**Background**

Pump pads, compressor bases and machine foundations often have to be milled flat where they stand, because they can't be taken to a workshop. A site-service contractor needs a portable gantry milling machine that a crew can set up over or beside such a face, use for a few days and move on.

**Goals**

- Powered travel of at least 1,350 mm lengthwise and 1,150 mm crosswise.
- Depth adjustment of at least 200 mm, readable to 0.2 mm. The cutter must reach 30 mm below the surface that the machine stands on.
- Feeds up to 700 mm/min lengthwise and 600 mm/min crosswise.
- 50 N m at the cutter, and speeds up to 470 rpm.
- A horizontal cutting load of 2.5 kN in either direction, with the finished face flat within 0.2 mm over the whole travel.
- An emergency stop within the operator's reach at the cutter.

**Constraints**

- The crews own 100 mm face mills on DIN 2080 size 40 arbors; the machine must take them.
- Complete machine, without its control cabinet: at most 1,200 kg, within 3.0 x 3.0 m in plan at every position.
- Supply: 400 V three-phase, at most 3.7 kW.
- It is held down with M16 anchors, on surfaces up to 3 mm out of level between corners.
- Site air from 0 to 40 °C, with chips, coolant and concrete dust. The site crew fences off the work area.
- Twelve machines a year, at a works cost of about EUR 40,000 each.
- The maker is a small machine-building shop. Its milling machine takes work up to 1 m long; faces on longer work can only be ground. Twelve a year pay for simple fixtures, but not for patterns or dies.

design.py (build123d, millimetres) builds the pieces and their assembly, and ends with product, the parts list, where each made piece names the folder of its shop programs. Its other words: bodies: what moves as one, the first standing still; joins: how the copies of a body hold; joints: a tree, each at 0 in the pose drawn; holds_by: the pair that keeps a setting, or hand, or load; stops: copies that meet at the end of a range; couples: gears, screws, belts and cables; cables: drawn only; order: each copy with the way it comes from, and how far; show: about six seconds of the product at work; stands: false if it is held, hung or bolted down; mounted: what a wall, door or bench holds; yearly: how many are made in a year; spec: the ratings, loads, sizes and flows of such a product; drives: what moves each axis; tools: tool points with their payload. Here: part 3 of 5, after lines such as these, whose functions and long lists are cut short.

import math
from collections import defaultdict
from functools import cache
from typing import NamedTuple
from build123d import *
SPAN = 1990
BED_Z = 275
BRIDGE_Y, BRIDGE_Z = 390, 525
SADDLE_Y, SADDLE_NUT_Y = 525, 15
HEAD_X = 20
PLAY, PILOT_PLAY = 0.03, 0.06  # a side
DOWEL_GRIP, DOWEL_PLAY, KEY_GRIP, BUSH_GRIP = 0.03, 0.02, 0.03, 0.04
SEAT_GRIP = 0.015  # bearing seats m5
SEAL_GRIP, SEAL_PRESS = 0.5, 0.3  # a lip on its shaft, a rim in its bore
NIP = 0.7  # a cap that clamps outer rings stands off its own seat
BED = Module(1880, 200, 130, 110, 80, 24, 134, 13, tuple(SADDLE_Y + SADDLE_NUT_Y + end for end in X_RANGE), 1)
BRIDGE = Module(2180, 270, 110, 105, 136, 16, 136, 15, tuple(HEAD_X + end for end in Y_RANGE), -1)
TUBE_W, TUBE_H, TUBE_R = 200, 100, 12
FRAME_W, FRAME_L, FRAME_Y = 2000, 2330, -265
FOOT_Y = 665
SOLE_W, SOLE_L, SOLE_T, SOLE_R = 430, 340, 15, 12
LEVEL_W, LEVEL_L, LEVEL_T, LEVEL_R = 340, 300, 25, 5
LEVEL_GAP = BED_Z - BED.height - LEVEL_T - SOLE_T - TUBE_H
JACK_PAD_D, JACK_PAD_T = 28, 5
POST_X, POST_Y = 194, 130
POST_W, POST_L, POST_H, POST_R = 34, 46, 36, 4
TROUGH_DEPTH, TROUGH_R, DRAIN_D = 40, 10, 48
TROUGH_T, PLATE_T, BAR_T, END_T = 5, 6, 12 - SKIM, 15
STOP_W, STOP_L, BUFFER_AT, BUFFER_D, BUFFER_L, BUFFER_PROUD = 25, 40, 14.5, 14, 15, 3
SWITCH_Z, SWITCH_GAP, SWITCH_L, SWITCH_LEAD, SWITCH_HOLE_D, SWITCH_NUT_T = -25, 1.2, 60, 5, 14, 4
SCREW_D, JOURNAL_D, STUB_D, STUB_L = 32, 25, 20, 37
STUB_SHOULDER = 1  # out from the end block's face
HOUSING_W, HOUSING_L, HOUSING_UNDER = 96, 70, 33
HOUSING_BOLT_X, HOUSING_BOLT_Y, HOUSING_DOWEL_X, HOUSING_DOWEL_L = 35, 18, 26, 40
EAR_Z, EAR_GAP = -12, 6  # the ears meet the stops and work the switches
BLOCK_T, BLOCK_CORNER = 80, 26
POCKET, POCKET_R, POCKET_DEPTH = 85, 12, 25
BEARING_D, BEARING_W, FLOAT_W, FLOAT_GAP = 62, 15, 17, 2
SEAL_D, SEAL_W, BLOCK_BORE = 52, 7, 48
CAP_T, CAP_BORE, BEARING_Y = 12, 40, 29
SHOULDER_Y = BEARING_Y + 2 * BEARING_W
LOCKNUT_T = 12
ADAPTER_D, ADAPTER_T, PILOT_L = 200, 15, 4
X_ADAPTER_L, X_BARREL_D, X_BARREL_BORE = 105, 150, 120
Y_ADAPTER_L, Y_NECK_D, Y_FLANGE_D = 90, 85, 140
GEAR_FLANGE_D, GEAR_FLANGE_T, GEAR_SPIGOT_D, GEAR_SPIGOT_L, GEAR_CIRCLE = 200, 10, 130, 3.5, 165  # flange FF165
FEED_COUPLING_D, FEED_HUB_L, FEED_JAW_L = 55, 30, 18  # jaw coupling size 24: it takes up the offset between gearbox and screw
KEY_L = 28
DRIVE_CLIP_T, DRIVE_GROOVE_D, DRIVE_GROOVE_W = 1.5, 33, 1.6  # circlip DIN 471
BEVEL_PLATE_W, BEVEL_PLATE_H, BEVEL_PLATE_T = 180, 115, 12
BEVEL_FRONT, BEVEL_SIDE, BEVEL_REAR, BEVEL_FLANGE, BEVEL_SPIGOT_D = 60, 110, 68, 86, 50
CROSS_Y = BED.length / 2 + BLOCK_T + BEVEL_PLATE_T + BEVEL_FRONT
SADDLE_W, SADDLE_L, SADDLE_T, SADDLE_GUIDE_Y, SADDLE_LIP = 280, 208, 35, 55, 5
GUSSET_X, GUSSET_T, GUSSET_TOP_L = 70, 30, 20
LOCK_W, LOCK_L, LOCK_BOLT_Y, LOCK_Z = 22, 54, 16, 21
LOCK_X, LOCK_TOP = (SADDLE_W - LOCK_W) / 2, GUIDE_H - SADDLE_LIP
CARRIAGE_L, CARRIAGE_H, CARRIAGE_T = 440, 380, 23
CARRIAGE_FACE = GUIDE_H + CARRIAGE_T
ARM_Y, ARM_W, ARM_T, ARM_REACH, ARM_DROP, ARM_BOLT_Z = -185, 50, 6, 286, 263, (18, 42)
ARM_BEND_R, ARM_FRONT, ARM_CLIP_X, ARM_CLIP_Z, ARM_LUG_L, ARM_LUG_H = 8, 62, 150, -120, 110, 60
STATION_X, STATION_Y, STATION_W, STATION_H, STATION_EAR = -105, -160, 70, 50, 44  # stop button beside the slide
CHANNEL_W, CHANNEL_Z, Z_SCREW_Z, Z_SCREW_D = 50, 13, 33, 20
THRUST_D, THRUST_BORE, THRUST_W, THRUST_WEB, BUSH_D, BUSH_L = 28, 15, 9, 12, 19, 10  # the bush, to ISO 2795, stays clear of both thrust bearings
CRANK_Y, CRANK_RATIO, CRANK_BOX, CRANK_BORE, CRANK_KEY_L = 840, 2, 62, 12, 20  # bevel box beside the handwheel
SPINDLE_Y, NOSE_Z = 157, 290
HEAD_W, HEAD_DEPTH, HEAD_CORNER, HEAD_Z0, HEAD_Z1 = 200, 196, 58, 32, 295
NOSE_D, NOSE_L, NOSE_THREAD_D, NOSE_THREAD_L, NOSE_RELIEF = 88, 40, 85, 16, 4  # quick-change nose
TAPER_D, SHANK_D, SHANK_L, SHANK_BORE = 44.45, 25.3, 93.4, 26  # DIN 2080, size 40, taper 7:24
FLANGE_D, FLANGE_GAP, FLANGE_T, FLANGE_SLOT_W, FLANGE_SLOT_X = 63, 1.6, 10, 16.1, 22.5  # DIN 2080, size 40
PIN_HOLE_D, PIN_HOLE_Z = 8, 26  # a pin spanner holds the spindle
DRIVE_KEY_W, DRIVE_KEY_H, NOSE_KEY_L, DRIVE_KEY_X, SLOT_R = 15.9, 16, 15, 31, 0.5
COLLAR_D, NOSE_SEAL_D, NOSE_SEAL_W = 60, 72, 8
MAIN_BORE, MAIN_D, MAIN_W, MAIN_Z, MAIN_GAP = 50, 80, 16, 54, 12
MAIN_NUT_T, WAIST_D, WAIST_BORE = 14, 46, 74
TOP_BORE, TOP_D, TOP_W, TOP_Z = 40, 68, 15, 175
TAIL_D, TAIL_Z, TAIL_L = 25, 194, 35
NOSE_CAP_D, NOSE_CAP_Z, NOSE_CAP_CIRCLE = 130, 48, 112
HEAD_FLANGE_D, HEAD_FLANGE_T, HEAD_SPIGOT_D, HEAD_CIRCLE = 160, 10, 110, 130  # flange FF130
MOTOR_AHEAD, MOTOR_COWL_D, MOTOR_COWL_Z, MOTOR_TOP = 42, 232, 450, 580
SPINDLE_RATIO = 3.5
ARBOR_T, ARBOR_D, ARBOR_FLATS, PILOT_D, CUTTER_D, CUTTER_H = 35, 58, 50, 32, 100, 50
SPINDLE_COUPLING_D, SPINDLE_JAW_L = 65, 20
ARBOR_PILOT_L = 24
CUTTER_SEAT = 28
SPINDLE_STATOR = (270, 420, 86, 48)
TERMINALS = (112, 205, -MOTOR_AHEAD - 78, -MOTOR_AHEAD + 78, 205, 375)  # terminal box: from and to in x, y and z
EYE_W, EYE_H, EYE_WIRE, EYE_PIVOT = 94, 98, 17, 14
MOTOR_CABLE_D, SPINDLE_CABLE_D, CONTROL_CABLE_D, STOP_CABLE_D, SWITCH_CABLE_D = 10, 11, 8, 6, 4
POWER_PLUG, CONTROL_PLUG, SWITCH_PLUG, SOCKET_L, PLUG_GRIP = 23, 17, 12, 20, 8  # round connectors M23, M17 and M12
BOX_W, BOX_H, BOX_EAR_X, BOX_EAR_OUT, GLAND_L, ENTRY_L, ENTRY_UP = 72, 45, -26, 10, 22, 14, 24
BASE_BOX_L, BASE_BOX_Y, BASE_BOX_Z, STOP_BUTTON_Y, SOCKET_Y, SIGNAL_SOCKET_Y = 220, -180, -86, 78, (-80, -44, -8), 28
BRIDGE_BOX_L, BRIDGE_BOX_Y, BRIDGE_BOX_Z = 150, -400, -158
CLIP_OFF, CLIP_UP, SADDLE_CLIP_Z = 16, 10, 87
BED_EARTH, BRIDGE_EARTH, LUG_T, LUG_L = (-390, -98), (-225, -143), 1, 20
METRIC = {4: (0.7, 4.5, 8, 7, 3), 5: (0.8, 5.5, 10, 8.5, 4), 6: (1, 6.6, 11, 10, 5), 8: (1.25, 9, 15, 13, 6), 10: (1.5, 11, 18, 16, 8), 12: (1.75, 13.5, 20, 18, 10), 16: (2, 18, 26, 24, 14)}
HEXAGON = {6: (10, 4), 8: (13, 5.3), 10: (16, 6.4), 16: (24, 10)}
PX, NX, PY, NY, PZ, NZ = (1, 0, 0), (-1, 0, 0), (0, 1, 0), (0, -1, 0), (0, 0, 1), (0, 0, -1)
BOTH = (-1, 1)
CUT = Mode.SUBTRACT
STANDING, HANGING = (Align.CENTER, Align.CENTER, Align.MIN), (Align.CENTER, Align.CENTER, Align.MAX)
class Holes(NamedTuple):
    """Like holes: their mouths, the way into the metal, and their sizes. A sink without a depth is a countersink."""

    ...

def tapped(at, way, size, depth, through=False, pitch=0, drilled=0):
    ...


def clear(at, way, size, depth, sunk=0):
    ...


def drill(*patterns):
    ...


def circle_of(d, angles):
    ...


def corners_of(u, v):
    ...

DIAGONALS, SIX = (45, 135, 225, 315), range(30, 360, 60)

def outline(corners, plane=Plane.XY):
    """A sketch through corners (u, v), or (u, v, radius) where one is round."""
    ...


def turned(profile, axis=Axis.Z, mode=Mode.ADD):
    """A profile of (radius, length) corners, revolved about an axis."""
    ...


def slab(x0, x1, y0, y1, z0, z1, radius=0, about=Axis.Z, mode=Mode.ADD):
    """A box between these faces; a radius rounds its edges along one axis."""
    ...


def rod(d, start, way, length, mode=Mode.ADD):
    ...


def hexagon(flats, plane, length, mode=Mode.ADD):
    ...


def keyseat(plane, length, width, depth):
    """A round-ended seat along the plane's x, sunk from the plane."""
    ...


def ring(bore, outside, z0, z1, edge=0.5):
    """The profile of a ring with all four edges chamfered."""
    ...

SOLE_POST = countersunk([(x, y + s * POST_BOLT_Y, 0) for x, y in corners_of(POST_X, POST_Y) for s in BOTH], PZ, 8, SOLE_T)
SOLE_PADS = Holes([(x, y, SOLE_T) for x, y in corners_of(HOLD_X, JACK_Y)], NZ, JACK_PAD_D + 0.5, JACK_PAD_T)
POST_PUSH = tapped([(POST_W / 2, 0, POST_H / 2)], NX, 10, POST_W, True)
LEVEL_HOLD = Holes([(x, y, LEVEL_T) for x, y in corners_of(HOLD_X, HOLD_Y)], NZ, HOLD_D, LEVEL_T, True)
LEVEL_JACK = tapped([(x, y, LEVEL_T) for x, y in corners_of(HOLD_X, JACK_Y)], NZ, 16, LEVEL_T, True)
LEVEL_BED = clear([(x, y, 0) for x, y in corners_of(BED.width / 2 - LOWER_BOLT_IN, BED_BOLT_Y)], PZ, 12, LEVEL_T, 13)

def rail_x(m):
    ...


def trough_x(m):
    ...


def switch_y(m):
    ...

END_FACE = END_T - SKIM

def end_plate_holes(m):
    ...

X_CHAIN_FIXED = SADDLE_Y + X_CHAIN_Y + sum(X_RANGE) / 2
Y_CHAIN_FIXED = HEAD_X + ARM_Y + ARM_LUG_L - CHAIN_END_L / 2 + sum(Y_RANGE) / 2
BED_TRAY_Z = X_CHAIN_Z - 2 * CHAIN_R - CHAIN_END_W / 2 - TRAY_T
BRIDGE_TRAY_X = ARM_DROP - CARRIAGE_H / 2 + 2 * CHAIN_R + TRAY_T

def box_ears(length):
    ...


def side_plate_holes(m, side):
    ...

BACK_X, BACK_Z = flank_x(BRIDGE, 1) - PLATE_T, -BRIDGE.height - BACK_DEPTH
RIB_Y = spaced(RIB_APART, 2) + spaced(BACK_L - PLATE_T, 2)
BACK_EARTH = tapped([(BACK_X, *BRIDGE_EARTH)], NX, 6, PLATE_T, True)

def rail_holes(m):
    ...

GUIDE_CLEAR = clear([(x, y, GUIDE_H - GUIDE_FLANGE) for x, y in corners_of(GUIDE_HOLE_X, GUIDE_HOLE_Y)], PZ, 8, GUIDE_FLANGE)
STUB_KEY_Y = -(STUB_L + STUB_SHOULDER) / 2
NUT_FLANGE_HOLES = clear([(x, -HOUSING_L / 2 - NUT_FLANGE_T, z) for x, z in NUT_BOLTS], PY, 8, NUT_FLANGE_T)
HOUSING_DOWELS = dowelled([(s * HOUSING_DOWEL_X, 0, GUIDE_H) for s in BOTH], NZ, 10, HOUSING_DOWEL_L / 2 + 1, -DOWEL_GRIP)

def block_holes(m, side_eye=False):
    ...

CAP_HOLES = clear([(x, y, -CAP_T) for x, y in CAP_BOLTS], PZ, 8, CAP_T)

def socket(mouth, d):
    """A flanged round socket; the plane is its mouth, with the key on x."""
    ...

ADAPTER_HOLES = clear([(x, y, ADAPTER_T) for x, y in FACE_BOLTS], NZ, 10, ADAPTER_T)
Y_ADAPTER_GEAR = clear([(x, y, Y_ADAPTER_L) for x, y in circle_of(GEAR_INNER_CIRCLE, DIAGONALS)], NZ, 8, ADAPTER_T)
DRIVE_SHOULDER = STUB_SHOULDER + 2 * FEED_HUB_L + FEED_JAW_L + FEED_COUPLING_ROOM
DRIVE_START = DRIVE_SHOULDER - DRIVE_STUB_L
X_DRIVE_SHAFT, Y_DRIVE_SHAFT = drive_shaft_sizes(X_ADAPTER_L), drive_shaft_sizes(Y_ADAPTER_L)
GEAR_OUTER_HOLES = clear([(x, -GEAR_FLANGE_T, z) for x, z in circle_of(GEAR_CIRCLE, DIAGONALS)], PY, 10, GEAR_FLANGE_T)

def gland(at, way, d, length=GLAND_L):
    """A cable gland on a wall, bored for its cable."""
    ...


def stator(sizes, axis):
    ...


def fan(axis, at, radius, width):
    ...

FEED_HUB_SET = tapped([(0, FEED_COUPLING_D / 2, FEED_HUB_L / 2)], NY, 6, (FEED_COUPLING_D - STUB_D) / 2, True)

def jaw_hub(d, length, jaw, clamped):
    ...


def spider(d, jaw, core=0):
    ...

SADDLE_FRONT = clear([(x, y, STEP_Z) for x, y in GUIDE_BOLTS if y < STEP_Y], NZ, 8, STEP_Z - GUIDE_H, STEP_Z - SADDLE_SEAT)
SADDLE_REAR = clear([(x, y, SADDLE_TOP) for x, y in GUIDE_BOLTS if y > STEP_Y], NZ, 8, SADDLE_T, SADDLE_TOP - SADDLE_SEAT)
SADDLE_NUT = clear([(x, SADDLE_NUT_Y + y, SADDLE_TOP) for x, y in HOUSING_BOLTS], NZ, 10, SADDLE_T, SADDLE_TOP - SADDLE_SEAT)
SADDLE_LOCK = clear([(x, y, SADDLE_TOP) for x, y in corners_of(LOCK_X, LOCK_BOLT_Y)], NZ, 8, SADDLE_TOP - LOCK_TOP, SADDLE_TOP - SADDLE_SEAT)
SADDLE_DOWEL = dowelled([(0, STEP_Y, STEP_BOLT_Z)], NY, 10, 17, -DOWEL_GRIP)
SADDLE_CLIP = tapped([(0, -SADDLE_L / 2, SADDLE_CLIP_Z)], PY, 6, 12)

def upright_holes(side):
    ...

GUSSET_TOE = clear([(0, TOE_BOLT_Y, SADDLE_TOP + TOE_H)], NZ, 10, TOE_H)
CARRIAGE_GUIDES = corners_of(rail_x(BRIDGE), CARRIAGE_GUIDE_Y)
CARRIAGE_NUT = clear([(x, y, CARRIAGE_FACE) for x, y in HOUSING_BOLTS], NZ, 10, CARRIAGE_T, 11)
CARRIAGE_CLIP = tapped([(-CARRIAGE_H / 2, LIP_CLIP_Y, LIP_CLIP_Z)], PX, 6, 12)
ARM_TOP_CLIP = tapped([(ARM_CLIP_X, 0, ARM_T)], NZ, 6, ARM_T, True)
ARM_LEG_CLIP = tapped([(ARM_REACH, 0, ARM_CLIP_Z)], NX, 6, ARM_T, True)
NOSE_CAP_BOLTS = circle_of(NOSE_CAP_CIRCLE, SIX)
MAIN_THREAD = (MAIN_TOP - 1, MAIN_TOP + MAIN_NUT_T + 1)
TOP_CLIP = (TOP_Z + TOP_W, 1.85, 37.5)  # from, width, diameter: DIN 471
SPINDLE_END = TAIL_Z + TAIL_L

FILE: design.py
RELIEF = (NOSE_THREAD_L, NOSE_THREAD_L + NOSE_RELIEF, NOSE_THREAD_D - 3)  # from, to, diameter
MAIN_SEAT_D, TOP_SEAT_D = MAIN_BORE + SEAT_GRIP, TOP_BORE + SEAT_GRIP
SPINDLE_OUTSIDE = [
    (NOSE_THREAD_D / 2 - 1.5, 0), (NOSE_THREAD_D / 2, 1.5), (NOSE_THREAD_D / 2, RELIEF[1]), (NOSE_D / 2, RELIEF[1]),
    (NOSE_D / 2, NOSE_L - 1), (NOSE_D / 2 - 1, NOSE_L), (COLLAR_D / 2, NOSE_L), (COLLAR_D / 2, MAIN_Z - 1), (COLLAR_D / 2 - 0.5, MAIN_Z),
    (MAIN_SEAT_D / 2, MAIN_Z), (MAIN_SEAT_D / 2, MAIN_THREAD[0] - 2), (MAIN_BORE / 2, MAIN_THREAD[0] - 1), (MAIN_BORE / 2, MAIN_THREAD[1] - 1), (MAIN_BORE / 2 - 1, MAIN_THREAD[1]), (WAIST_D / 2, MAIN_THREAD[1]), (WAIST_D / 2, TOP_Z),
    (TOP_SEAT_D / 2, TOP_Z), (TOP_SEAT_D / 2, TAIL_Z - 0.5), (TOP_BORE / 2 - 0.5, TAIL_Z), (TAIL_D / 2, TAIL_Z), (TAIL_D / 2, SPINDLE_END - 1), (TAIL_D / 2 - 1, SPINDLE_END),
]


def taper_z(d):
    return (TAPER_D - d) * 24 / 7


SPINDLE_INSIDE = [(TAPER_D / 2, 0), (SHANK_BORE / 2, taper_z(SHANK_BORE)), (SHANK_BORE / 2, SHANK_L + 4)]

SPINDLE_PINS = [Holes([(0, s * NOSE_D / 2, PIN_HOLE_Z)], (0, -s, 0), PIN_HOLE_D, 10) for s in BOTH]
SPINDLE_KEYS = tapped([(s * DRIVE_KEY_X, 0, DRIVE_KEY_H / 2) for s in BOTH], PZ, 6, 10)
SPINDLE_CENTRE = Holes([(0, 0, SPINDLE_END)], NZ, 3, 5, sink=7)
TAIL_SEAT = (TAIL_Z + TAIL_L / 2, KEY_L, 8 - KEY_GRIP, 4)  # middle, length, width, depth: DIN 6885


@cache
def make_spindle():
    z, width, d = TOP_CLIP
    with BuildPart() as spindle:
        turned([*SPINDLE_OUTSIDE, (0, SPINDLE_END), (0, SPINDLE_INSIDE[-1][1]), *reversed(SPINDLE_INSIDE)])
        turned([(d / 2, z), (TOP_BORE, z), (TOP_BORE, z + width), (d / 2, z + width)], mode=CUT)
        turned([(RELIEF[2] / 2, RELIEF[0]), (NOSE_D, RELIEF[0]), (NOSE_D, RELIEF[1]), (RELIEF[2] / 2, RELIEF[1])], mode=CUT)
        slab(-NOSE_D, NOSE_D, -DRIVE_KEY_W / 2, DRIVE_KEY_W / 2, -1, DRIVE_KEY_H / 2, SLOT_R, Axis.X, CUT)
        keyseat(Plane((0, TAIL_D / 2, TAIL_SEAT[0]), x_dir=PZ, z_dir=PY), *TAIL_SEAT[1:])
        drill(SPINDLE_KEYS, SPINDLE_CENTRE, *SPINDLE_PINS)
    return spindle.part


NOSE_CAP_OUTSIDE = [(NOSE_CAP_D / 2 - 1, HEAD_Z0), (NOSE_CAP_D / 2, HEAD_Z0 + 1), (NOSE_CAP_D / 2, NOSE_CAP_Z - 1), (NOSE_CAP_D / 2 - 1, NOSE_CAP_Z), (MAIN_D / 2 - 0.02, NOSE_CAP_Z), (MAIN_D / 2 - 0.02, MAIN_Z - 0.5), (MAIN_D / 2 - 0.5, MAIN_Z)]
NOSE_CAP_GAP = [(NOSE_D / 2 + 1, HEAD_Z0), (NOSE_D / 2 + 0.5, HEAD_Z0 + 0.5), (NOSE_D / 2 + 0.5, NOSE_L + 1), (COLLAR_D / 2 + 1, NOSE_L + 1)]
NOSE_CAP_SEAT = [(COLLAR_D / 2 + 1, MAIN_Z - NOSE_SEAL_W - 1), (NOSE_SEAL_D / 2, MAIN_Z - NOSE_SEAL_W - 1), (NOSE_SEAL_D / 2, MAIN_Z - 0.5), (NOSE_SEAL_D / 2 + 0.5, MAIN_Z)]
NOSE_CAP_HOLES = clear([(x, y, HEAD_Z0) for x, y in NOSE_CAP_BOLTS], PZ, 6, NOSE_CAP_Z - HEAD_Z0, 7)


@cache
def make_nose_cap():
    with BuildPart() as cap:
        turned(NOSE_CAP_OUTSIDE + (NOSE_CAP_GAP + NOSE_CAP_SEAT)[::-1])
        drill(NOSE_CAP_HOLES)
    return cap.part


INNER_SPACER = ring(MAIN_BORE + 0.04, 59, 0, MAIN_GAP)
OUTER_SPACER = ring(71, MAIN_D - 0.04, 0, MAIN_GAP)


@cache
def make_inner_spacer():
    with BuildPart() as spacer:
        turned(INNER_SPACER)
    return spacer.part


@cache
def make_outer_spacer():
    with BuildPart() as spacer:
        turned(OUTER_SPACER)
    return spacer.part


@cache
def make_spindle_coupling_hub():
    return jaw_hub(SPINDLE_COUPLING_D, TAIL_L, SPINDLE_JAW_L, False)


@cache
def make_spindle_coupling_spider():
    return spider(SPINDLE_COUPLING_D, SPINDLE_JAW_L)


DRIVE_KEY_HOLE = clear([(0, 0, -DRIVE_KEY_H / 2)], PZ, 6, DRIVE_KEY_H, 7)


@cache
def make_drive_key():
    with BuildPart() as key:
        Box(NOSE_KEY_L, DRIVE_KEY_W, DRIVE_KEY_H)
        chamfer(key.edges().filter_by(Axis.X), 0.8)
        drill(DRIVE_KEY_HOLE)
    return key.part


ARBOR_SCREW = tapped([(0, 0, -ARBOR_T - ARBOR_PILOT_L)], PZ, 16, 32)
FLANGE_Z, LUG_Z = -FLANGE_GAP - FLANGE_T, -FLANGE_GAP - FLANGE_T - 7


@cache
def make_cutter_arbor():
    gauge, pilot, end = TAPER_D / 2, PILOT_D / 2 - 0.01, -ARBOR_T - ARBOR_PILOT_L
    shank = [(7, SHANK_L - 32), (7, SHANK_L), (SHANK_D / 2, SHANK_L), (SHANK_D / 2, taper_z(SHANK_D)), (gauge, 0), (gauge, -FLANGE_GAP), (FLANGE_D / 2, -FLANGE_GAP), (FLANGE_D / 2, FLANGE_Z), (gauge, FLANGE_Z)]
    with BuildPart() as arbor:
        turned([(0, SHANK_L - 32), *shank, (gauge, LUG_Z - 2), (ARBOR_D / 2, LUG_Z - 2), (ARBOR_D / 2, -ARBOR_T), (pilot, -ARBOR_T), (pilot, end + 1), (pilot - 1, end), (0, end)])
        slab(-7, 7, -ARBOR_D / 2 + 1, ARBOR_D / 2 - 1, -ARBOR_T - 7, -ARBOR_T)  # tenons
        for s in BOTH:
            slab(s * FLANGE_SLOT_X, s * FLANGE_D, -FLANGE_SLOT_W / 2, FLANGE_SLOT_W / 2, FLANGE_Z, 0, mode=CUT)
            slab(s * ARBOR_FLATS / 2, s * ARBOR_D, -ARBOR_D, ARBOR_D, -ARBOR_T, LUG_Z, mode=CUT)  # spanner flats
        drill(ARBOR_SCREW)
    return arbor.part


@cache
def make_nose_locknut():
    # The holder's slots pass the two lugs; a quarter turn of the nut then draws it into the taper.
    # Nut and spindle are a pair: the key slot is cut square to the lugs as they stand when the nut is tight
    bore, r, top = NOSE_THREAD_D / 2, 55, NOSE_THREAD_L - 1
    with BuildPart() as nut:
        turned([(bore, top), (r - 1, top), (r, top - 1), (r, LUG_Z + 5), (r - 5, LUG_Z), (FLANGE_D / 2 + 1, LUG_Z), (FLANGE_D / 2 + 1, FLANGE_Z), (bore, FLANGE_Z)])
        for s in BOTH:
            slab(-7.5, 7.5, s * (FLANGE_SLOT_X + 1), s * bore, LUG_Z, FLANGE_Z)
        with PolarLocations(r, 6):
            Box(8, 10, 2 * r, mode=CUT)  # for a hook spanner
    return nut.part


@cache
def make_face_mill():
    r = CUTTER_D / 2
    with BuildPart() as cutter:
        turned([(PILOT_D / 2, 0), (39, 0), (39, -16), (r - 1, -30), (r - 1, 6 - CUTTER_H), (r - 6, 1 - CUTTER_H), (23, 1 - CUTTER_H), (23, -CUTTER_SEAT), (PILOT_D / 2, -CUTTER_SEAT)])
        slab(-7.1, 7.1, -r, r, -8, 0, mode=CUT)
        with Locations((0, 0, 7 - CUTTER_H)), PolarLocations(r - 4, 7):
            with Locations((0, -9, 0)):
                Box(22, 14, 30, mode=CUT)  # chip room, ahead of a right-hand edge
            Box(10, 4, 10, rotation=(0, 45, 0))  # insert
    return cutter.part


@cache
def make_cutter_screw():
    with BuildPart() as screw:
        turned([(0, -30), (7, -30), (8, -29), (8, 0), (21, 0), (21, 8), (20, 9), (0, 9)])
        hexagon(14, Plane.XY.offset(2), 8, CUT)
    return screw.part


# The spindle gearmotor stands on its flange, about the output shaft.
MOTOR_AXIS = Axis((0, -MOTOR_AHEAD, 0), PZ)
HEAD_FLANGE_HOLES = clear([(x, y, HEAD_FLANGE_T) for x, y in circle_of(HEAD_CIRCLE, DIAGONALS)], NZ, 8, HEAD_FLANGE_T)
PINION_R = MOTOR_AHEAD / (1 + SPINDLE_RATIO)
SPINDLE_GLAND = (152, 64 - MOTOR_AHEAD, TERMINALS[5] + 42)
OUTPUT_END = TAIL_Z + TAIL_L + SPINDLE_JAW_L - HEAD_Z1


@cache
def make_spindle_gearmotor_case():
    # Teeth and bearings are the gearmotor's own, and are left out
    cowl, y = MOTOR_COWL_D / 2, -MOTOR_AHEAD
    x0, x1, y0, y1, z0, z1 = TERMINALS
    s0, s1, stator, _ = SPINDLE_STATOR
    with BuildPart() as case:
        # flange and gear housing
        turned([(0, -GEAR_SPIGOT_L), (HEAD_SPIGOT_D / 2 - 0.01, -GEAR_SPIGOT_L), (HEAD_SPIGOT_D / 2 - 0.01, 0), (HEAD_FLANGE_D / 2, 0), (HEAD_FLANGE_D / 2, HEAD_FLANGE_T), (52, HEAD_FLANGE_T), (52, 50), (0, 50)])
        waist = lambda side, front, wing: [(-side, front, 14), (side, front, 14), (wing, -10, 14), (side, 80, 14), (-side, 80, 14), (-wing, -10, 14)]
        loft([outline(waist(*row[1:]), Plane.XY.offset(row[0])) for row in ((46, 58, -72, 72), (105, 76, -130, 92), (180, 78, -132, 104))], ruled=True)
        hexagon(20, Plane((-10, -129, 135), z_dir=NY), 9)  # oil plug
        # motor on its bolts
        turned([(0, 178), (84, 178), (88, 200), (92, 250), (92, MOTOR_COWL_Z), (0, MOTOR_COWL_Z)], MOTOR_AXIS)
        for x, v in corners_of(64, 68):
            rod(26, (x, y + v, 170), PZ, 20)
            hexagon(8, Plane((x, y + v, 182)), 8, CUT)
        for s in BOTH:
            for k in range(-4, 5):  # fins run square to the front, the back and the free side
                reach = math.sqrt(112**2 - (15 * k) ** 2)
                slab(15 * k - 2.5, 15 * k + 2.5, y, y + s * reach, 235 if abs(k) > 1 else 275, MOTOR_COWL_Z)
        for k in range(-4, 5):
            slab(0, -math.sqrt(112**2 - (15 * k) ** 2), y + 15 * k - 2.5, y + 15 * k + 2.5, 235, MOTOR_COWL_Z)
        slab(-22, 22, y - 108, y, 225, 278, 6)
        # fan cowl
        turned([(0, MOTOR_COWL_Z), (cowl, MOTOR_COWL_Z), (cowl, MOTOR_TOP - 34, 24), (cowl - 22, MOTOR_TOP, 8), (86, MOTOR_TOP), (83, MOTOR_TOP - 4), (80, MOTOR_TOP), (19, MOTOR_TOP), (17, MOTOR_TOP + 2), (0, MOTOR_TOP + 2)], MOTOR_AXIS)
        rod(11, (-10, y - cowl + 2, MOTOR_COWL_Z + 25), NY, 6)
        # terminal box, lid, and the socket on top
        slab(60, x0, y0 + 25, y1 - 25, z0 + 25, z1 - 20)
        slab(x0, x1 - 18, y0, y1, z0, z1, 10, Axis.X)
        slab(x1 - 22, x1 - 8, y0 - 3, y1 + 3, z0 - 3, z1 + 3, 12, Axis.X)
        loft([outline([(y + u, (z0 + z1) / 2 + v, 16) for u, v in corners_of((y1 - y0) / 2 - inset, (z1 - z0) / 2 - inset)], Plane.YZ.offset(x)) for x, inset in ((x1 - 8, 4), (x1 + 6, 14))], ruled=True)
        slab(x0 + 4, x1 - 24, y - 62, y + 62, z1, z1 + 14, 6)
        slab(x0 + 22, x1 - 34, y - 42, y + 42, z1 + 4, z1 + 14, mode=CUT)
        for u, v in corners_of((y1 - y0) / 2 - 5, (z1 - z0) / 2 - 5):
            rod(8.5, (x1 - 8, y + u, (z0 + z1) / 2 + v), PX, 7)  # screws of the lid
            hexagon(4, Plane((x1 - 1, y + u, (z0 + z1) / 2 + v), z_dir=NX), 3, CUT)
        slab(x0 + 6, x1 - 24, y0 + 6, y1 - 6, z0 + 6, z1 - 6, mode=CUT)
        # rooms for the gears, the windings and the fan
        turned([(0, -GEAR_SPIGOT_L), (17.5 + PLAY, -GEAR_SPIGOT_L), (17.5 + PLAY, 100), (38, 100), (38, 140), (10 + PLAY, 140), (10 + PLAY, 162), (0, 162)], mode=CUT)
        turned([(0, 100), (16, 100), (16, 170), (15 + PLAY, 170), (15 + PLAY, 215), (22, 215), (stator - 4, 240), (stator - 4, s0), (stator, s0), (stator, s1), (stator - 4, s1), (stator - 4, 450), (15 + PLAY, 450), (15 + PLAY, 480), (cowl - 5, 480), (cowl - 5, 542), (80, MOTOR_TOP - 8), (0, MOTOR_TOP - 8)], MOTOR_AXIS, CUT)
        drill(HEAD_FLANGE_HOLES)
    return case.part


@cache
def make_spindle_plug():
    y, (x0, x1, _, _, _, z1) = -MOTOR_AHEAD, TERMINALS
    with BuildPart() as hood:
        slab(x0 + 14, x1 - 26, y - 52, y + 52, z1 + 14, z1 + 68, 10)
        slab(x0 + 22.2, x1 - 34.2, y - 41.8, y + 41.8, z1 + 5, z1 + 14)  # insert
        for s in BOTH:
            slab(x0 + 6, x1 - 18, y + s * 20, y + s * 64, z1 + 28, z1 + 58, 6, Axis.X)  # latches
        slab(x0 + 32, x1 - 21, y + 40, y + 76, z1 + 56, z1 + 66, 3, Axis.X)  # grip of the rear latch
        slab(x0 + 18, x1 - 30, y - 48, y + 60, z1 + 32, z1 + 52, mode=CUT)
        gland(SPINDLE_GLAND, PY, SPINDLE_CABLE_D)
    return hood.part


@cache
def make_spindle_stator():
    return stator(SPINDLE_STATOR, MOTOR_AXIS)


@cache
def make_spindle_rotor():
    a, b, _, inner = SPINDLE_STATOR
    with BuildPart() as rotor:
        turned([(0, 104), (PINION_R - 0.15, 104), (PINION_R - 0.15, 145), (15, 150), (15, 215.05), (19, 215.05), (19, a), (inner - 0.5, a), (inner - 0.5, b), (19, b), (19, 449.95), (15, 449.95), (15, 540), (0, 540)], MOTOR_AXIS)
        fan(MOTOR_AXIS, 495, 95, 45)
    return rotor.part


@cache
def make_spindle_gear_shaft():
    r = MOTOR_AHEAD - PINION_R - 0.15
    with BuildPart() as shaft:
        turned([(0, OUTPUT_END), (TAIL_D / 2 - 1, OUTPUT_END), (TAIL_D / 2, OUTPUT_END + 1), (TAIL_D / 2, OUTPUT_END + TAIL_L), (17.5, OUTPUT_END + TAIL_L), (17.5, 100.05), (22, 100.05), (22, 106), (r, 106), (r, 134), (15, 134), (15, 139.95), (10, 139.95), (10, 160), (0, 160)])
        slab(-4, 4, 0, TAIL_D / 2 + 3, OUTPUT_END + 3, OUTPUT_END + TAIL_L - 3)  # key
    return shaft.part


# ---------------------------------------------------------------- eyes and wiring


@cache
def make_eye_bolt():
    with BuildPart() as bolt:
        turned([(0, -20), (5, -20), (6, -19), (6, 0), (20, 0), (20, 5), (23, 8), (23, 26), (20, 29), (0, 29)])
        hexagon(24, Plane.XY.offset(29), 10)
        for s in BOTH:
            rod(EYE_WIRE, (0, s * 13, EYE_PIVOT), (0, s, 0), 12, CUT)
    return bolt.part


@cache
def make_eye_ring():
    side, bend = (EYE_W - EYE_WIRE) / 2, 14
    top = EYE_H - EYE_W / 2
    with BuildPart() as eye:
        with BuildLine(Plane.YZ) as path:
            for s in BOTH:
                Line((s * 13, EYE_PIVOT), (s * (side - bend), EYE_PIVOT))
                RadiusArc((s * (side - bend), EYE_PIVOT), (s * side, EYE_PIVOT + bend), -s * bend)
                Line((s * side, EYE_PIVOT + bend), (s * side, top))
            ThreePointArc((-side, top), (0, top + side), (side, top))
        with BuildSketch(Plane((0, -13, EYE_PIVOT), z_dir=NY)):
            Circle(EYE_WIRE / 2 - PLAY)
        sweep(path=path.wire())
    return eye.part


# Sealed entries in the ends of the boxes: end, place across, cable
BASE_ENTRIES = {
    "spindle": (1, -10, SPINDLE_CABLE_D),
    "y motor": (1, 3, MOTOR_CABLE_D),
    "control": (1, 15, CONTROL_CABLE_D),
    "rear switch": (1, 27, SWITCH_CABLE_D),
    "earth": (-1, -12, SWITCH_CABLE_D),
    "x motor": (-1, 6, MOTOR_CABLE_D),
    "front switch": (-1, 27, SWITCH_CABLE_D),
}
BRIDGE_ENTRIES = {"spindle": (-1, -10, SPINDLE_CABLE_D), "stop": (-1, 3, STOP_CABLE_D), "earth": (-1, 15, SWITCH_CABLE_D), "right switch": (-1, 27, SWITCH_CABLE_D)}
BRIDGE_SOCKETS = {d: Plane((x, BRIDGE_BOX_L / 2 + SOCKET_L, ENTRY_UP), x_dir=PZ, z_dir=PY) for d, x in ((POWER_PLUG, -6), (CONTROL_PLUG, 20))}
BRIDGE_GLAND = ((BOX_W / 2, 40, ENTRY_UP), PX)
STATION_GLAND = ((0, -STATION_W / 2, ENTRY_UP), NY)
STATION_HOLES = clear([(s * STATION_EAR, 0, 4) for s in BOTH], NZ, 6, 4)


def box_holes(length):
    return clear([(BOX_EAR_X, y, 4) for y in box_ears(length)], NZ, 6, 4)


def junction_box(length, entries):
    """An enclosure on two ears, with a clamping frame for the cables in one end or both."""
    w, end = BOX_W / 2, length / 2
    slab(-w, w, -end, end, 0, BOX_H, 6)
    slab(BOX_EAR_X - 9, BOX_EAR_X + 9, -end - 2 * BOX_EAR_OUT, end + 2 * BOX_EAR_OUT, 0, 4, 4)
    for s in {s for s, _, _ in entries.values()}:
        slab(-19, w - 3, s * (end - 3), s * (end + ENTRY_L), ENTRY_UP - 11, ENTRY_UP + 11, 3, Axis.Y)
    slab(3 - w, w - 3, 3 - end, end - 3, 3, BOX_H - 3, 3, mode=CUT)
    slab(3 - w, w - 3, 20 - end, end - 20, 3, 12)  # terminal strip
    for s, x, d in entries.values():
        rod(d + 0.4, (x, s * (end - 4), ENTRY_UP), (0, s, 0), ENTRY_L + 4, CUT)
    drill(box_holes(length))


@cache
def make_connector_box():
    with BuildPart() as box:
        junction_box(BASE_BOX_L, BASE_ENTRIES)
        for y in (*SOCKET_Y, STOP_BUTTON_Y):
            rod(22, (0, y, BOX_H), NZ, 3, CUT)
        rod(CONTROL_PLUG - 1, (0, SIGNAL_SOCKET_Y, BOX_H), NZ, 3, CUT)
    return box.part


@cache
def make_bridge_box():
    with BuildPart() as box:
        junction_box(BRIDGE_BOX_L, BRIDGE_ENTRIES)
        gland(*BRIDGE_GLAND, SWITCH_CABLE_D, ENTRY_L)
        for d, mouth in BRIDGE_SOCKETS.items():
            socket(mouth, d)
    return box.part


@cache
def make_stop_station():
    w = STATION_W / 2
    with BuildPart() as box:
        slab(-w, w, -w, w, 0, STATION_H, 6)
        slab(-STATION_EAR - 8, STATION_EAR + 8, -9, 9, 0, 4, 4)
        slab(3 - w, w - 3, 3 - w, w - 3, 3, STATION_H - 3, 3, mode=CUT)
        rod(22, (0, 0, STATION_H), NZ, 3, CUT)
        gland(*STATION_GLAND, STOP_CABLE_D, ENTRY_L)
        drill(STATION_HOLES)
    return box.part


@cache
def make_supply_socket():
    with BuildPart() as part:
        socket(Plane.XY.offset(SOCKET_L), POWER_PLUG)
        rod(22, (0, 0, 0), NZ, 16)
        with Locations((0, 0, SOCKET_L - PLUG_GRIP - 0.5)), PolarLocations(5.5, 8, 22.5):
            Cylinder(1, 6, align=STANDING)
    return part.part


@cache
def make_signal_socket():
    with BuildPart() as part:
        socket(Plane.XY.offset(SOCKET_L), CONTROL_PLUG)
        rod(CONTROL_PLUG - 1, (0, 0, 0), NZ, 16)
        for radius, pins in ((3.9, 9), (1.3, 3)):
            with Locations((0, 0, SOCKET_L - PLUG_GRIP - 0.5)), PolarLocations(radius, pins, 180 / pins):
                Cylinder(0.5, 6, align=STANDING)
    return part.part


def plug_outlet(d, angled):
    """Where the cable leaves a plug, and which way; the socket's mouth is the origin."""
    return ((2 * d, 0, d - 4), PX) if angled else ((0, 0, 2 * d + 4), PZ)


@cache
def make_plug(d, cable_d, angled):
    r, (outlet, way) = d / 2, plug_outlet(d, angled)
    top = outlet[2] + (r if angled else 0)
    with BuildPart() as plug:
        turned([(0, -PLUG_GRIP), (r - 2.2, -PLUG_GRIP), (r - 2.2, 0), (r, 0), (r, -PLUG_GRIP), (r + 1.5, -PLUG_GRIP), (r + 1.5, 2), (r, 3), (r, top - 2), (r - 2, top), (0, top)])
        slab(r - 3.7, r - 2, -1.2, 1.2, -PLUG_GRIP, 0, mode=CUT)  # keyway
        if angled:
            rod(d - 2, outlet, NX, outlet[0])
        rod(cable_d + 0.4, outlet, -Vector(way), 12, CUT)
    return plug.part


@cache
def make_stop_button():
    with BuildPart() as button:
        turned([(0, -20), (11, -20), (11, 0), (15, 0), (15, 5), (10, 5), (10, 10), (19, 10), (19, 18, 5), (0, 20)])
    return button.part


CLIP_HOLE = clear([(0, 0, 5)], NZ, 6, 5)


@cache
def make_cable_clip():
    with BuildPart() as clip:
        slab(-CLIP_OFF, CLIP_OFF, -7, 7, 0, 5)
        for s in BOTH:
            rod(2 * CLIP_UP - 1, (s * CLIP_OFF, -7, CLIP_UP), PY, 14)
            rod(SPINDLE_CABLE_D + 0.4, (s * CLIP_OFF, -7, CLIP_UP), PY, 14, CUT)
        drill(CLIP_HOLE)
    return clip.part


LUG_HOLE = clear([(0, 0, LUG_T)], NZ, 6, LUG_T)
LUG_UP = 3


@cache
def make_earth_lug():
    with BuildPart() as lug:
        rod(12, (0, 0, 0), PZ, LUG_T)
        slab(0, LUG_L - 7, -2.5, 2.5, 0, LUG_T)
        rod(2 * LUG_UP - 0.2, (LUG_L, 0, LUG_UP), NX, 9)
        rod(SWITCH_CABLE_D + 0.2, (LUG_L, 0, LUG_UP), NX, 7, CUT)
        drill(LUG_HOLE)
    return lug.part


# ---------------------------------------------------------------- standard parts


def shank(d, length):
    return [(0, -length), (d / 2 - 0.6, -length), (d / 2, 0.6 - length)]


@cache
def make_cap_screw(d, length):
    head, key = METRIC[d][3:]
    with BuildPart() as screw:
        turned(shank(d, length) + [(d / 2, 0), (head / 2, 0), (head / 2, 0.9 * d), (head / 2 - 0.1 * d, d), (0, d)])
        hexagon(key, Plane.XY.offset(0.45 * d), d, CUT)
    return screw.part


@cache
def make_countersunk_screw(d, length):
    with BuildPart() as screw:
        turned(shank(d, length) + [(d / 2, -0.62 * d), (1.12 * d, 0), (0, 0)])
        hexagon(METRIC[d][4] - 1, Plane.XY.offset(-0.45 * d), d, CUT)
    return screw.part


@cache
def make_hexagon_bolt(d, length):
    with BuildPart() as bolt:
        turned(shank(d, length) + [(d / 2, 0), (0, 0)])
        hexagon(HEXAGON[d][0], Plane.XY, HEXAGON[d][1])
    return bolt.part


@cache
def make_set_screw(d, length):
    with BuildPart() as screw:
        turned(shank(d, length) + [(d / 2, 0), (0, 0)])
        hexagon(d / 2, Plane.XY.offset(-0.6 * d), d, CUT)
    return screw.part


@cache
def make_nut(d, height):
    with BuildPart() as nut:
        hexagon(HEXAGON[d][0], Plane.XY, height)
        rod(d, (0, 0, 0), PZ, height, CUT)
    return nut.part


@cache
def make_washer(bore, outside, thickness):
    with BuildPart() as washer:
        rod(outside, (0, 0, 0), PZ, thickness)
        rod(bore, (0, 0, 0), PZ, thickness, CUT)
    return washer.part


@cache
def make_dowel(d, length):
    with BuildPart() as pin:
        turned([(0, 0), (0.4 * d, 0), (d / 2, 0.1 * d), (d / 2, length - 0.1 * d), (0.4 * d, length), (0, length)])
    return pin.part


@cache
def make_key(width, height, length):
    with BuildPart() as key:
        with BuildSketch():
            SlotOverall(length, width)
        extrude(amount=height)
    return key.part


@cache
def make_circlip(groove, outside, thickness):
    with BuildPart() as clip:
        rod(outside, (0, 0, 0), PZ, thickness)
        rod(groove, (0, 0, 0), PZ, thickness, CUT)
        slab(0, outside, -1.5, 1.5, 0, thickness, mode=CUT)
    return clip.part


@cache
def make_locknut(bore, outside, thickness):
    """A slotted nut that bears with its face at z = 0."""
    face = (bore + outside) / 4
    with BuildPart() as nut:
        turned([(bore / 2, 0), (face, 0), (outside / 2, 2), (outside / 2, thickness), (bore / 2, thickness)])
        with PolarLocations(outside / 2, 4):
            Box(4, 5, thickness, align=STANDING, mode=CUT)
    return nut.part


@cache
def make_lip_seal(bore, outside, width):
    a, b = bore / 2, (outside + SEAL_PRESS) / 2
    with BuildPart() as seal:
        turned([(a + 1, 0), (b, 0), (b, width), (b - 1.5, width), (b - 1.5, 2), (a + 2.5, 2), (a + 2.5, width - 1), (a - SEAL_GRIP, width - 1), (a - SEAL_GRIP, width - 3)])
    return seal.part


@cache
def make_inner_ring(bore, outside, width):
    # The row of balls is one band on the inner ring
    depth = (outside - bore) / 2
    with BuildPart() as inner:
        turned(ring(bore, bore + 2 * depth / 3, 0, width, 0.4))
        with Locations((0, 0, width / 2)):
            Torus((bore + outside) / 4, 0.27 * depth)
    return inner.part


@cache
def make_outer_ring(bore, outside, width):
    depth = (outside - bore) / 2
    with BuildPart() as outer:
        turned(ring(outside - 2 * depth / 3, outside, 0, width, 0.4))
        with Locations((0, 0, width / 2)):
            Torus((bore + outside) / 4, 0.27 * depth + PLAY, mode=CUT)
    return outer.part


@cache
def make_thrust_shaft_washer():
    with BuildPart() as washer:
        turned([(THRUST_BORE / 2, 0), (THRUST_D / 2 - 0.3, 0), (THRUST_D / 2 - 0.3, 2.5), (13, 2.5), (13, 6.48), (9, 6.48), (9, 2.5), (THRUST_BORE / 2, 2.5)])
    return washer.part


@cache
def make_thrust_housing_washer():
    with BuildPart() as washer:
        turned(ring(THRUST_BORE + 1, THRUST_D, 6.5, THRUST_W, 0.3))
    return washer.part


# ---------------------------------------------------------------- putting it together

PLACES, BODIES, JOINS = defaultdict(list), defaultdict(list, frame=[]), []


def at(origin=(0, 0, 0), z=PZ, x=None):
    return Location(Plane(origin, x_dir=x, z_dir=z))


def place(piece, body, frame, *spots):
    """Sets copies of a piece at spots in a frame, and gives their names."""
    names = []
    for spot in spots or [Location()]:
        PLACES[piece].append(frame * spot)
        names.append(f"{piece}-{len(PLACES[piece])}")
    BODIES[body] += names
    return names


def point(frame, p):
    return [round(v, 3) for v in (frame * Pos(p)).position]


def heading(frame, way):
    return [round(b - a, 3) for a, b in zip(point(frame, (0, 0, 0)), point(frame, way))]


def join(copies, other, how):
    JOINS.extend([copy, other[0], how] for copy in copies)
    return copies


class Steps(list):
    """An order of assembly; ways are given in its frame."""

    def __init__(self, frame=Location()):
        self.frame = frame

    def put(self, copies, way=None, travel=0, path=None, **more):
        step = {"put": copies, **more}
        if way:
            step |= {"from": heading(self.frame, way), "travel": travel}
        if path:
            step["path"] = [heading(self.frame, move) for move in path]
        self.append(step)
        return copies

    def put_group(self, name, steps, way=None, travel=0):
        self.append({"group": name, "steps": list(steps)})
        self.put(["@" + name], way, travel)

    def put_on(self, piece, body, spot, travel=20):
        """A piece that comes down the z axis of its own place."""
        copies = place(piece, body, spot)
        self.append({"put": copies, "from": heading(spot, PZ), "travel": travel})
        return copies

    def screws(self, piece, body, frame, holes, travel=60):
        """Screws into a pattern of holes of the piece at frame."""
        copies = place(piece, body, frame, *holes.seats())
        self.append({"put": copies, "from": heading(frame, -Vector(holes.way)), "travel": travel})
        return copies


def bearing(name, inner, outer, frame, spot, pressed_on=None):
    """Both rings of a bearing, on their bodies. A ring that isn't pressed on slides into place, and is clamped or floats."""
    rings = place(name + " inner ring", inner, frame, spot), place(name + " outer ring", outer, frame, spot)
    return (join(rings[0], pressed_on, "press") if pressed_on else rings[0]) + rings[1]


def stop_spots(m, end):
    """Both corners of the trough, where the nut housing's ears arrive at one end of the travel."""
    y = m.travel[end > 0] + end * (HOUSING_L / 2 + BUFFER_PROUD)
    return [at((s * trough_x(m), y, -TROUGH_DEPTH), (0, -end, 0), PZ if s == end else (-s, 0, 0)) for s in BOTH]


def end_plate_spot(m, end):
    return at((0, end * (m.length / 2 - END_FACE), 0), (0, end, 0), (-end, 0, 0))


PAD_SPOTS = [at((0, s * SPAN / 2, -BRIDGE.height), PZ, (s, 0, 0)) for s in BOTH]


def weld_beam(m, name, frame, body):
    """A beam is MIG welded in a fixture, stress relieved and straightened to 0.3; its seats, shoulder and ends are ground after that.
    The rail bars are welded from underneath, so that no bead stands on a seat."""
    steps = Steps(frame)

    def weld(piece, to, way, *spots):
        copies = steps.put(place(piece, body, frame, *spots), way, 140)
        for other in to:
            join(copies, [other], "weld")
        return copies

    back = ribs = []
    if m is BRIDGE:
        back = steps.put(place("Bridge back", body, frame))
        ribs = weld("Bridge rib", back, PZ, *[at((0, y + PLATE_T / 2, 0), NY, PX) for y in RIB_Y])
    trough = weld(name + " beam", ribs, PZ if ribs else None)
    stops = weld("Stop block", trough, PZ, *stop_spots(m, -1), *stop_spots(m, 1))
    bars = {s: weld(name + " rail bar", trough, PZ, Rot(0, 0, 90 - 90 * s)) for s in BOTH}
    ends = weld(name + " end plate", trough, NZ, *[end_plate_spot(m, end) for end in BOTH])
    sides = zip(BOTH, ("left", "right") if m is BED else ("top", "lower"))
    plates = [weld(f"{name} {side} plate", bars[s] + ends + back, (s, 0, 0))[0] for s, side in sides]
    under = weld("Bed floor", plates + ends, NZ) if m is BED else weld("Bridge pad", plates + back, NZ, *PAD_SPOTS)
    return steps, {"stop blocks": stops, "end plates": ends, "under": under}


def nut_dowels(steps, body, nut, housing):
    steps.put(join(place("Nut dowel", body, nut, *HOUSING_DOWELS.mouths(HOUSING_DOWEL_L / 2)), housing, "press"), PZ, 70)

def feed_module(m, frame, fixed, turning, moving, nut_y):
    """A bed or the bridge: beam, rails, ball screw, end blocks and bearings. Gives its steps and its main copies."""
    name = "Bed" if m is BED else "Bridge"
    steps, got = weld_beam(m, name, frame, fixed)
    face, nut = m.length / 2 + BLOCK_T, frame * Pos(0, nut_y, 0)
    ends = got["ends"] = frame * Pos(0, -face, 0), frame * Pos(0, face, 0) * Rot(0, 0, 180)
    for s in (m.master, -m.master):
        steps.put(place(name + " rail", fixed, frame, Pos(s * rail_x(m), 0, 0)), PZ, 30)
        steps.screws("Rail screw", fixed, frame * Pos(s * rail_x(m), 0, 0), rail_holes(m))
    spots = zip(stop_spots(m, -1) + stop_spots(m, 1), got["stop blocks"])
    got["stops"] = [join(steps.put_on("Stop buffer", fixed, frame * spot * Pos(BUFFER_AT, BUFFER_AT, 0)), [block], "press")[0] for spot, block in spots][::2]
    for end, plate in zip(BOTH, got["end plates"]):
        dowels = place("Block dowel", fixed, frame * end_plate_spot(m, end), *end_plate_holes(m)["dowels"].mouths(12))
        steps.put(join(dowels, [plate], "press"), (0, end, 0), 30)

    def end_block_on(piece, end, way):
        aside = Steps(end)
        block = aside.put(place(piece, fixed, end))
        aside.put(join(place("Screw seal", fixed, end, at((0, BLOCK_T, 0), NY)), block, "press"), PY, 15)
        steps.put_group(f"{turning} {'head' if way is NY else 'tail'} block", aside, way, 130)
        steps.screws("Block screw", fixed, end, block_holes(m)["bolts"], 110)

    def cap_on(seal, end, way, nip=0):
        aside, spot = Steps(end), at((0, POCKET_DEPTH - nip, 0), PY, PX)
        cap = aside.put(place("Bearing cap", fixed, end, spot))
        aside.put(join(place(seal, fixed, end * spot, Pos(0, 0, -SEAL_W)), cap, "press"), PY, 20)
        steps.put_group(f"{turning} {'head' if way is NY else 'tail'} cap", aside, way, 80)
        steps.screws("Cap screw", fixed, end * spot, CAP_HOLES)

    floating = SHOULDER_Y - FLOAT_GAP - FLOAT_W
    end_block_on("Bed head block" if m is BED else "Bridge end block", ends[0], NY)
    aside = Steps(frame)
    got["screw"], got["nut"] = place(name + " ball screw", turning, frame), place(name + " ball nut", moving, nut)
    aside.put(got["screw"] + got["nut"])
    got["housing"] = aside.put(place("Nut housing" if m is BED else "Bridge nut housing", moving, nut), PY, face - nut_y + 100)
    aside.screws("Nut screw", moving, nut, NUT_FLANGE_HOLES, 30)
    aside.put(place("Seal sleeve", turning, ends[0], at((0, SHOULDER_Y, 0), PY)), NY, 170)
    aside.put(join(place("Seal sleeve", turning, ends[1], at((0, floating + FLOAT_W, 0), PY)), got["screw"], "press"), PY, 170)
    steps.append({"group": turning, "steps": list(aside)})
    steps.put(["@" + turning], path=[(0, 125, 0), (0, 0, 150)])
    for y in (BEARING_Y + BEARING_W, BEARING_Y):
        steps.put(bearing("Screw bearing", turning, fixed, ends[0], at((0, y, 0), PY)), NY, 110)
    steps.put(place("Seal spacer", turning, ends[0], at((0, LOCKNUT_T, 0), PY)), NY, 80)
    cap_on("Screw seal", ends[0], NY, NIP)
    steps.put(place("Screw locknut", turning, ends[0], at((0, LOCKNUT_T, 0), NY)), NY, 60)
    if m is BED:
        for y in (-SADDLE_GUIDE_Y, SADDLE_GUIDE_Y):
            spots = [Pos(s * rail_x(m), SADDLE_Y + y, 0) * Rot(0, 0, 0 if y > 0 else 180) for s in BOTH]
            steps.put(place("Saddle guide block", moving, frame, *spots), PY, face - SADDLE_Y - y)
    else:
        aside = Steps(frame)
        aside.put(place("Carriage", moving, nut))
        for x, y in CARRIAGE_GUIDES:
            spot = Pos(x, y, 0) * Rot(0, 0, 0 if y > 0 else 180)
            aside.put(place("Carriage guide block", moving, nut, spot), NZ, 50)
            aside.screws("Carriage guide screw", moving, nut * spot, GUIDE_CLEAR)
        steps.put_group("carriage", aside, PY, face + CARRIAGE_L / 2)
        nut_dowels(steps, moving, nut, got["housing"])
        steps.screws("Carriage nut screw", moving, nut, CARRIAGE_NUT)
    end_block_on("Bed tail block" if m is BED else "Bridge end block", ends[1], PY)
    steps.put(bearing("Tail bearing", turning, fixed, ends[1], at((0, floating, 0), PY), got["screw"]), PY, 110)
    steps.put(join(place("Tail circlip", turning, ends[1], at((0, floating, 0), NY)), got["screw"], "snap"), PY, 90)
    cap_on("Tail seal", ends[1], PY)
    return steps, got


def stub_key(steps, body, end, screw):
    steps.put(join(place("Stub key", body, end, at((0, STUB_KEY_Y, STUB_D / 2 - 3.5), PZ, PY)), screw, "press"), PZ, 15)


def fit_feed_drive(axis, end, fixed, turning, screw):
    """Coupling, adapter and gearmotor on the head block at end. Gives the gearmotor's frame.
    The gearmotor takes its drive shaft and one hub on the bench, and plugs into the spider with both keys in line."""
    steps, motor, aside = Steps(end), Steps(end), Steps(end)
    length, shaft_piece, sizes = (X_ADAPTER_L, "Drive shaft", X_DRIVE_SHAFT) if axis == "X" else (Y_ADAPTER_L, "Bridge drive shaft", Y_DRIVE_SHAFT)

    def hub_on(steps, spot, way):
        steps.put(place("Feed coupling hub", turning, spot), way, 50)
        steps.put(place("Coupling set screw", turning, spot, *FEED_HUB_SET.mouths(FEED_HUB_SET.depth - 2.5 - 8)), PZ, 20)

    stub_key(steps, turning, end, screw)
    hub = end * at((0, -STUB_SHOULDER, 0), NY, PX)
    hub_on(steps, hub, NY)
    steps.put(place("Feed coupling spider", turning, hub, Pos(0, 0, FEED_HUB_L)), NY, 30)
    adapter = end * at((0, 0, 0), NY, PX)
    steps.put(place(axis + " adapter", fixed, adapter), NY, 70)
    steps.screws("Adapter screw", fixed, adapter, ADAPTER_HOLES, 130)
    flange, shaft = end * Pos(0, -length, 0), end * at((0, -DRIVE_START, 0), NY, PZ)
    gear = flange * (Location() if axis == "X" else Rot(0, -90, 0))
    parts = [("gearmotor case", fixed), ("motor stator", fixed), ("gearbox seal", fixed), ("motor rotor", axis.lower() + " rotor")]
    unit = [copy for part, body in parts for copy in place(f"{axis} {part}", body, gear)]
    motor.put(unit + place(axis + " worm wheel", turning, flange))
    stub = aside.put(place(shaft_piece, turning, shaft))
    for piece, (d, middle, _, _, depth) in zip(("Stub key", "Gearbox key"), sizes.seats):
        aside.put(join(place(piece, turning, shaft, at((d / 2 - depth, 0, middle), PX, PZ)), stub, "press"), PZ, 15)
    motor.put_group(axis + " drive shaft", aside, PY, 250)
    motor.put(join(place("Drive circlip", turning, shaft, Pos(0, 0, sizes.groove + DRIVE_GROOVE_W - DRIVE_CLIP_T)), stub, "snap"), NY, 30)
    hub_on(motor, end * at((0, -DRIVE_SHOULDER, 0), PY, NX), PY)
    steps.put_group(axis + " gearmotor", motor, NY, 90)
    if axis == "X":
        for seat in GEAR_OUTER_HOLES.seats():
            steps.put(place("X gearbox bolt", fixed, gear, seat), path=[(0, -25.5, 0), (0, 0, math.copysign(70, seat.position.Z))])
    else:
        for seat in Y_ADAPTER_GEAR.mouths(ADAPTER_T):
            steps.put(place("Y gearbox bolt", fixed, adapter, seat * Rot(180, 0, 0)), path=[(0, 26, 0), (math.copysign(120, seat.position.X), 0, 0)])
    order.extend(steps)
    return gear


def lifting_eye(steps, body, frame, holes, across, tilt=0, swivel=0):
    spot, pivot = frame * at(holes.at[0], -Vector(holes.way), across) * Rot(0, 0, swivel), Pos(0, 0, EYE_PIVOT)
    copies = place("Eye bolt", body, spot) + place("Eye ring", body, spot, pivot * Rot(0, tilt, 0) * pivot.inverse())
    steps.append({"put": copies, "from": heading(spot, PZ), "travel": 30})


WORLD = Location()
BEDS = {s: Pos(s * SPAN / 2, 0, BED_Z) for s in BOTH}
SADDLES = {s: BEDS[s] * Pos(0, SADDLE_Y, 0) for s in BOTH}
BRIDGE_AT = at((0, BRIDGE_Y, BRIDGE_Z), NY, NZ)
CARRIAGE_AT = BRIDGE_AT * Pos(0, HEAD_X, 0)
SLIDE_AT = at((HEAD_X, BRIDGE_Y - CARRIAGE_FACE, 0), NY, PX)
NOSE_AT = Pos(HEAD_X, SPINDLE_Y, NOSE_Z)
MOTOR_AT = NOSE_AT * Pos(0, 0, HEAD_Z1)
SCREWS = {-1: "left screw", 1: "right screw"}
FRAME_AT = Pos(0, FRAME_Y, TUBE_H / 2)
SOLES = {(s, e): Pos(s * SPAN / 2, e * FOOT_Y, TUBE_H) for s in BOTH for e in BOTH}
POSTS = [Pos(x, y, SOLE_T) * Rot(0, 0, 0 if x > 0 else 180) for x, y in corners_of(POST_X, POST_Y)]
CROSS_AT = Pos(0, CROSS_Y, BED_Z)
BEVELS = {-1: CROSS_AT * Pos(-SPAN / 2, 0, 0), 1: CROSS_AT * Pos(SPAN / 2, 0, 0) * Rot(0, 180, 0)}
BEVEL_PLATE_AT = at((0, -BEVEL_FRONT - BEVEL_PLATE_T, 0), PY, PX)
CRANK_AT = SLIDE_AT * Pos(0, CRANK_Y, Z_SCREW_Z)
BASE_BOX_AT = BEDS[-1] * at((-BED.width / 2, BASE_BOX_Y, BASE_BOX_Z), NX, PZ)
BRIDGE_BOX_AT = BRIDGE_AT * at((BACK_X, BRIDGE_BOX_Y, BRIDGE_BOX_Z), PX, PZ)
STATION_AT = CARRIAGE_AT * Pos(STATION_X, STATION_Y, CARRIAGE_FACE)
ARM_AT = CARRIAGE_AT * at((-CARRIAGE_H / 2, ARM_Y, ARM_FRONT), NX, NZ)
BED_TRAY_AT = BEDS[-1] * at((-BED.width / 2, X_CHAIN_FIXED, BED_TRAY_Z), PZ, PY)
BRIDGE_TRAY_AT = BRIDGE_AT * at((BRIDGE_TRAY_X, Y_CHAIN_FIXED, BACK_Z), NX, PY)
FLANK_CLIPS = [BEDS[-1] * at(p, NX, PZ) for p in side_plate_holes(BED, -1)["clips"].at]
UNDER_CLIPS = [BRIDGE_AT * at(p, PX, PZ) for p in side_plate_holes(BRIDGE, 1)["clips"].at]
FRONT_CLIP = SADDLES[-1] * at(SADDLE_CLIP.at[0], NY, PZ)
LEG_CLIP, TOP_CLIP_AT = ARM_AT * at(ARM_LEG_CLIP.at[0], PX, NY), ARM_AT * at(ARM_TOP_CLIP.at[0], PZ, NY)
LIP_CLIP = CARRIAGE_AT * at(CARRIAGE_CLIP.at[0], NX, PZ)
LUGS = {"frame": BEDS[-1] * at(side_plate_holes(BED, -1)["earth"].at[0], NX, PY), "bridge": BRIDGE_AT * at(BACK_EARTH.at[0], PX, NY)}


def switch_spots(m, frame):
    """The right screw stands still when the left one does, so only the left bed and the bridge have limit switches."""
    x = -m.master * (trough_x(m) - EAR_GAP + SWITCH_GAP)
    return [frame * at((x, y, SWITCH_Z), (m.master, 0, 0), (0, -end, 0)) for end, y in zip(BOTH, switch_y(m))]


SWITCHES = {"frame": switch_spots(BED, BEDS[-1]), "bridge": switch_spots(BRIDGE, BRIDGE_AT)}
order = Steps()


def weld_frame():
    """The frame is MIG welded at its mitres, and the sole plates are fillet welded to it."""
    sides = place("Frame side", "frame", FRAME_AT, Pos(-FRAME_W / 2, 0, 0) * Rot(0, 0, -90), Pos(FRAME_W / 2, 0, 0) * Rot(0, 0, 90))
    front, rear = place("Frame end", "frame", FRAME_AT, Pos(0, -FRAME_L / 2, 0), Pos(0, FRAME_L / 2, 0) * Rot(0, 0, 180))
    order.put([front])
    order.put(join(sides, [front], "weld"), PZ, 120)
    order.put([rear], PY, 250)
    join(sides, [rear], "weld")
    for k, ((s, e), sole) in enumerate(SOLES.items(), 1):
        aside = Steps()
        join(aside.put(place("Sole plate", "frame", sole)), [sides[s > 0]], "weld")
        aside.put(place("Push post", "frame", sole, *POSTS), PZ, 20)
        aside.screws("Post screw", "frame", sole, SOLE_POST)
        order.put_group(f"sole {k}", aside, PZ, 50)
    for k, sole in enumerate(SOLES.values(), 1):
        order.put(join(place("Jack pad", "frame", sole, *SOLE_PADS.mouths(JACK_PAD_T)), [f"Sole plate-{k}"], "glue"), PZ, 20)


def set_beds():
    """Beds, on their levelling plates. The hold-down bolts are tightened to 80 N m."""
    bed = {}
    for s in BOTH:
        steps, bed[s] = feed_module(BED, BEDS[s], "frame", SCREWS[s], "bridge", SADDLE_Y + SADDLE_NUT_Y)
        plates = [SOLES[s, e] * Pos(0, 0, SOLE_T + LEVEL_GAP) for e in BOTH]
        for plate in plates:
            steps.put(place("Levelling plate", "frame", plate), NZ, 30)
            steps.screws("Bed screw", "frame", plate, LEVEL_BED)
            steps.screws("Jack screw", "frame", plate, LEVEL_JACK, 40)
        order.put_group(("left" if s < 0 else "right") + " bed", steps, PZ, 100)
        for e, plate in zip(BOTH, plates):
            order.put(place("Hold-down washer", "frame", plate, *LEVEL_HOLD.mouths()), PZ, 20)
            order.put(place("Hold-down bolt", "frame", plate, *LEVEL_HOLD.mouths(-3)), PZ, 60)
            for way in (PX, NX):
                spots = [post * POST_PUSH.mouths(POST_X + POST_W / 2 - LEVEL_W / 2 - 45)[0] for post in POSTS if post.position.X * way[0] > 0]
                order.put(place("Push screw", "frame", SOLES[s, e], *spots), way, 50)
    return bed


def fit_saddles(bed):
    """Saddles with their locks, uprights and gussets. The right wall of each channel is pushed against the master rail's blocks."""
    for s, saddle in SADDLES.items():
        aside, inward = Steps(), (-s, 0, 0)
        block = aside.put(place("Saddle", "bridge", saddle))
        aside.put(join(place("Saddle dowel", "bridge", saddle, *SADDLE_DOWEL.mouths(16)), block, "press"), PY, 30)
        aside.put(place("Lock block", "bridge", saddle, Pos(-s * LOCK_X, 0, 0)), NZ, 20)
        aside.screws("Lock block screw", "bridge", saddle, SADDLE_LOCK._replace(at=[p for p in SADDLE_LOCK.at if s * p[0] < 0]))
        order.put_group(("left" if s < 0 else "right") + " saddle", aside, PZ, 100)
        order.screws("Saddle guide screw", "bridge", saddle, SADDLE_FRONT, 100)
        order.screws("Saddle guide screw", "bridge", saddle, SADDLE_REAR)
        nut_dowels(order, "bridge", saddle * Pos(0, SADDLE_NUT_Y, 0), bed[s]["housing"])
        order.screws("Saddle nut screw", "bridge", saddle, SADDLE_NUT)
        order.put(place("Saddle lock lever", "bridge", saddle, at((-s * (BED.width / 2 + 0.2), 0, LOCK_Z), inward, PY)), inward, 50)
        holes = upright_holes(s)
        order.put(place("Left upright" if s < 0 else "Right upright", "bridge", saddle), PY, 50)
        order.screws("Upright screw", "bridge", saddle, holes["step"])
        for x in (-GUSSET_X, GUSSET_X):
            order.put(place("Gusset", "bridge", saddle, Pos(x, 0, 0)), PY, 50)
            order.screws("Toe screw", "bridge", saddle * Pos(x, 0, 0), GUSSET_TOE)
        order.screws("Gusset screw", "bridge", saddle, holes["gussets"])
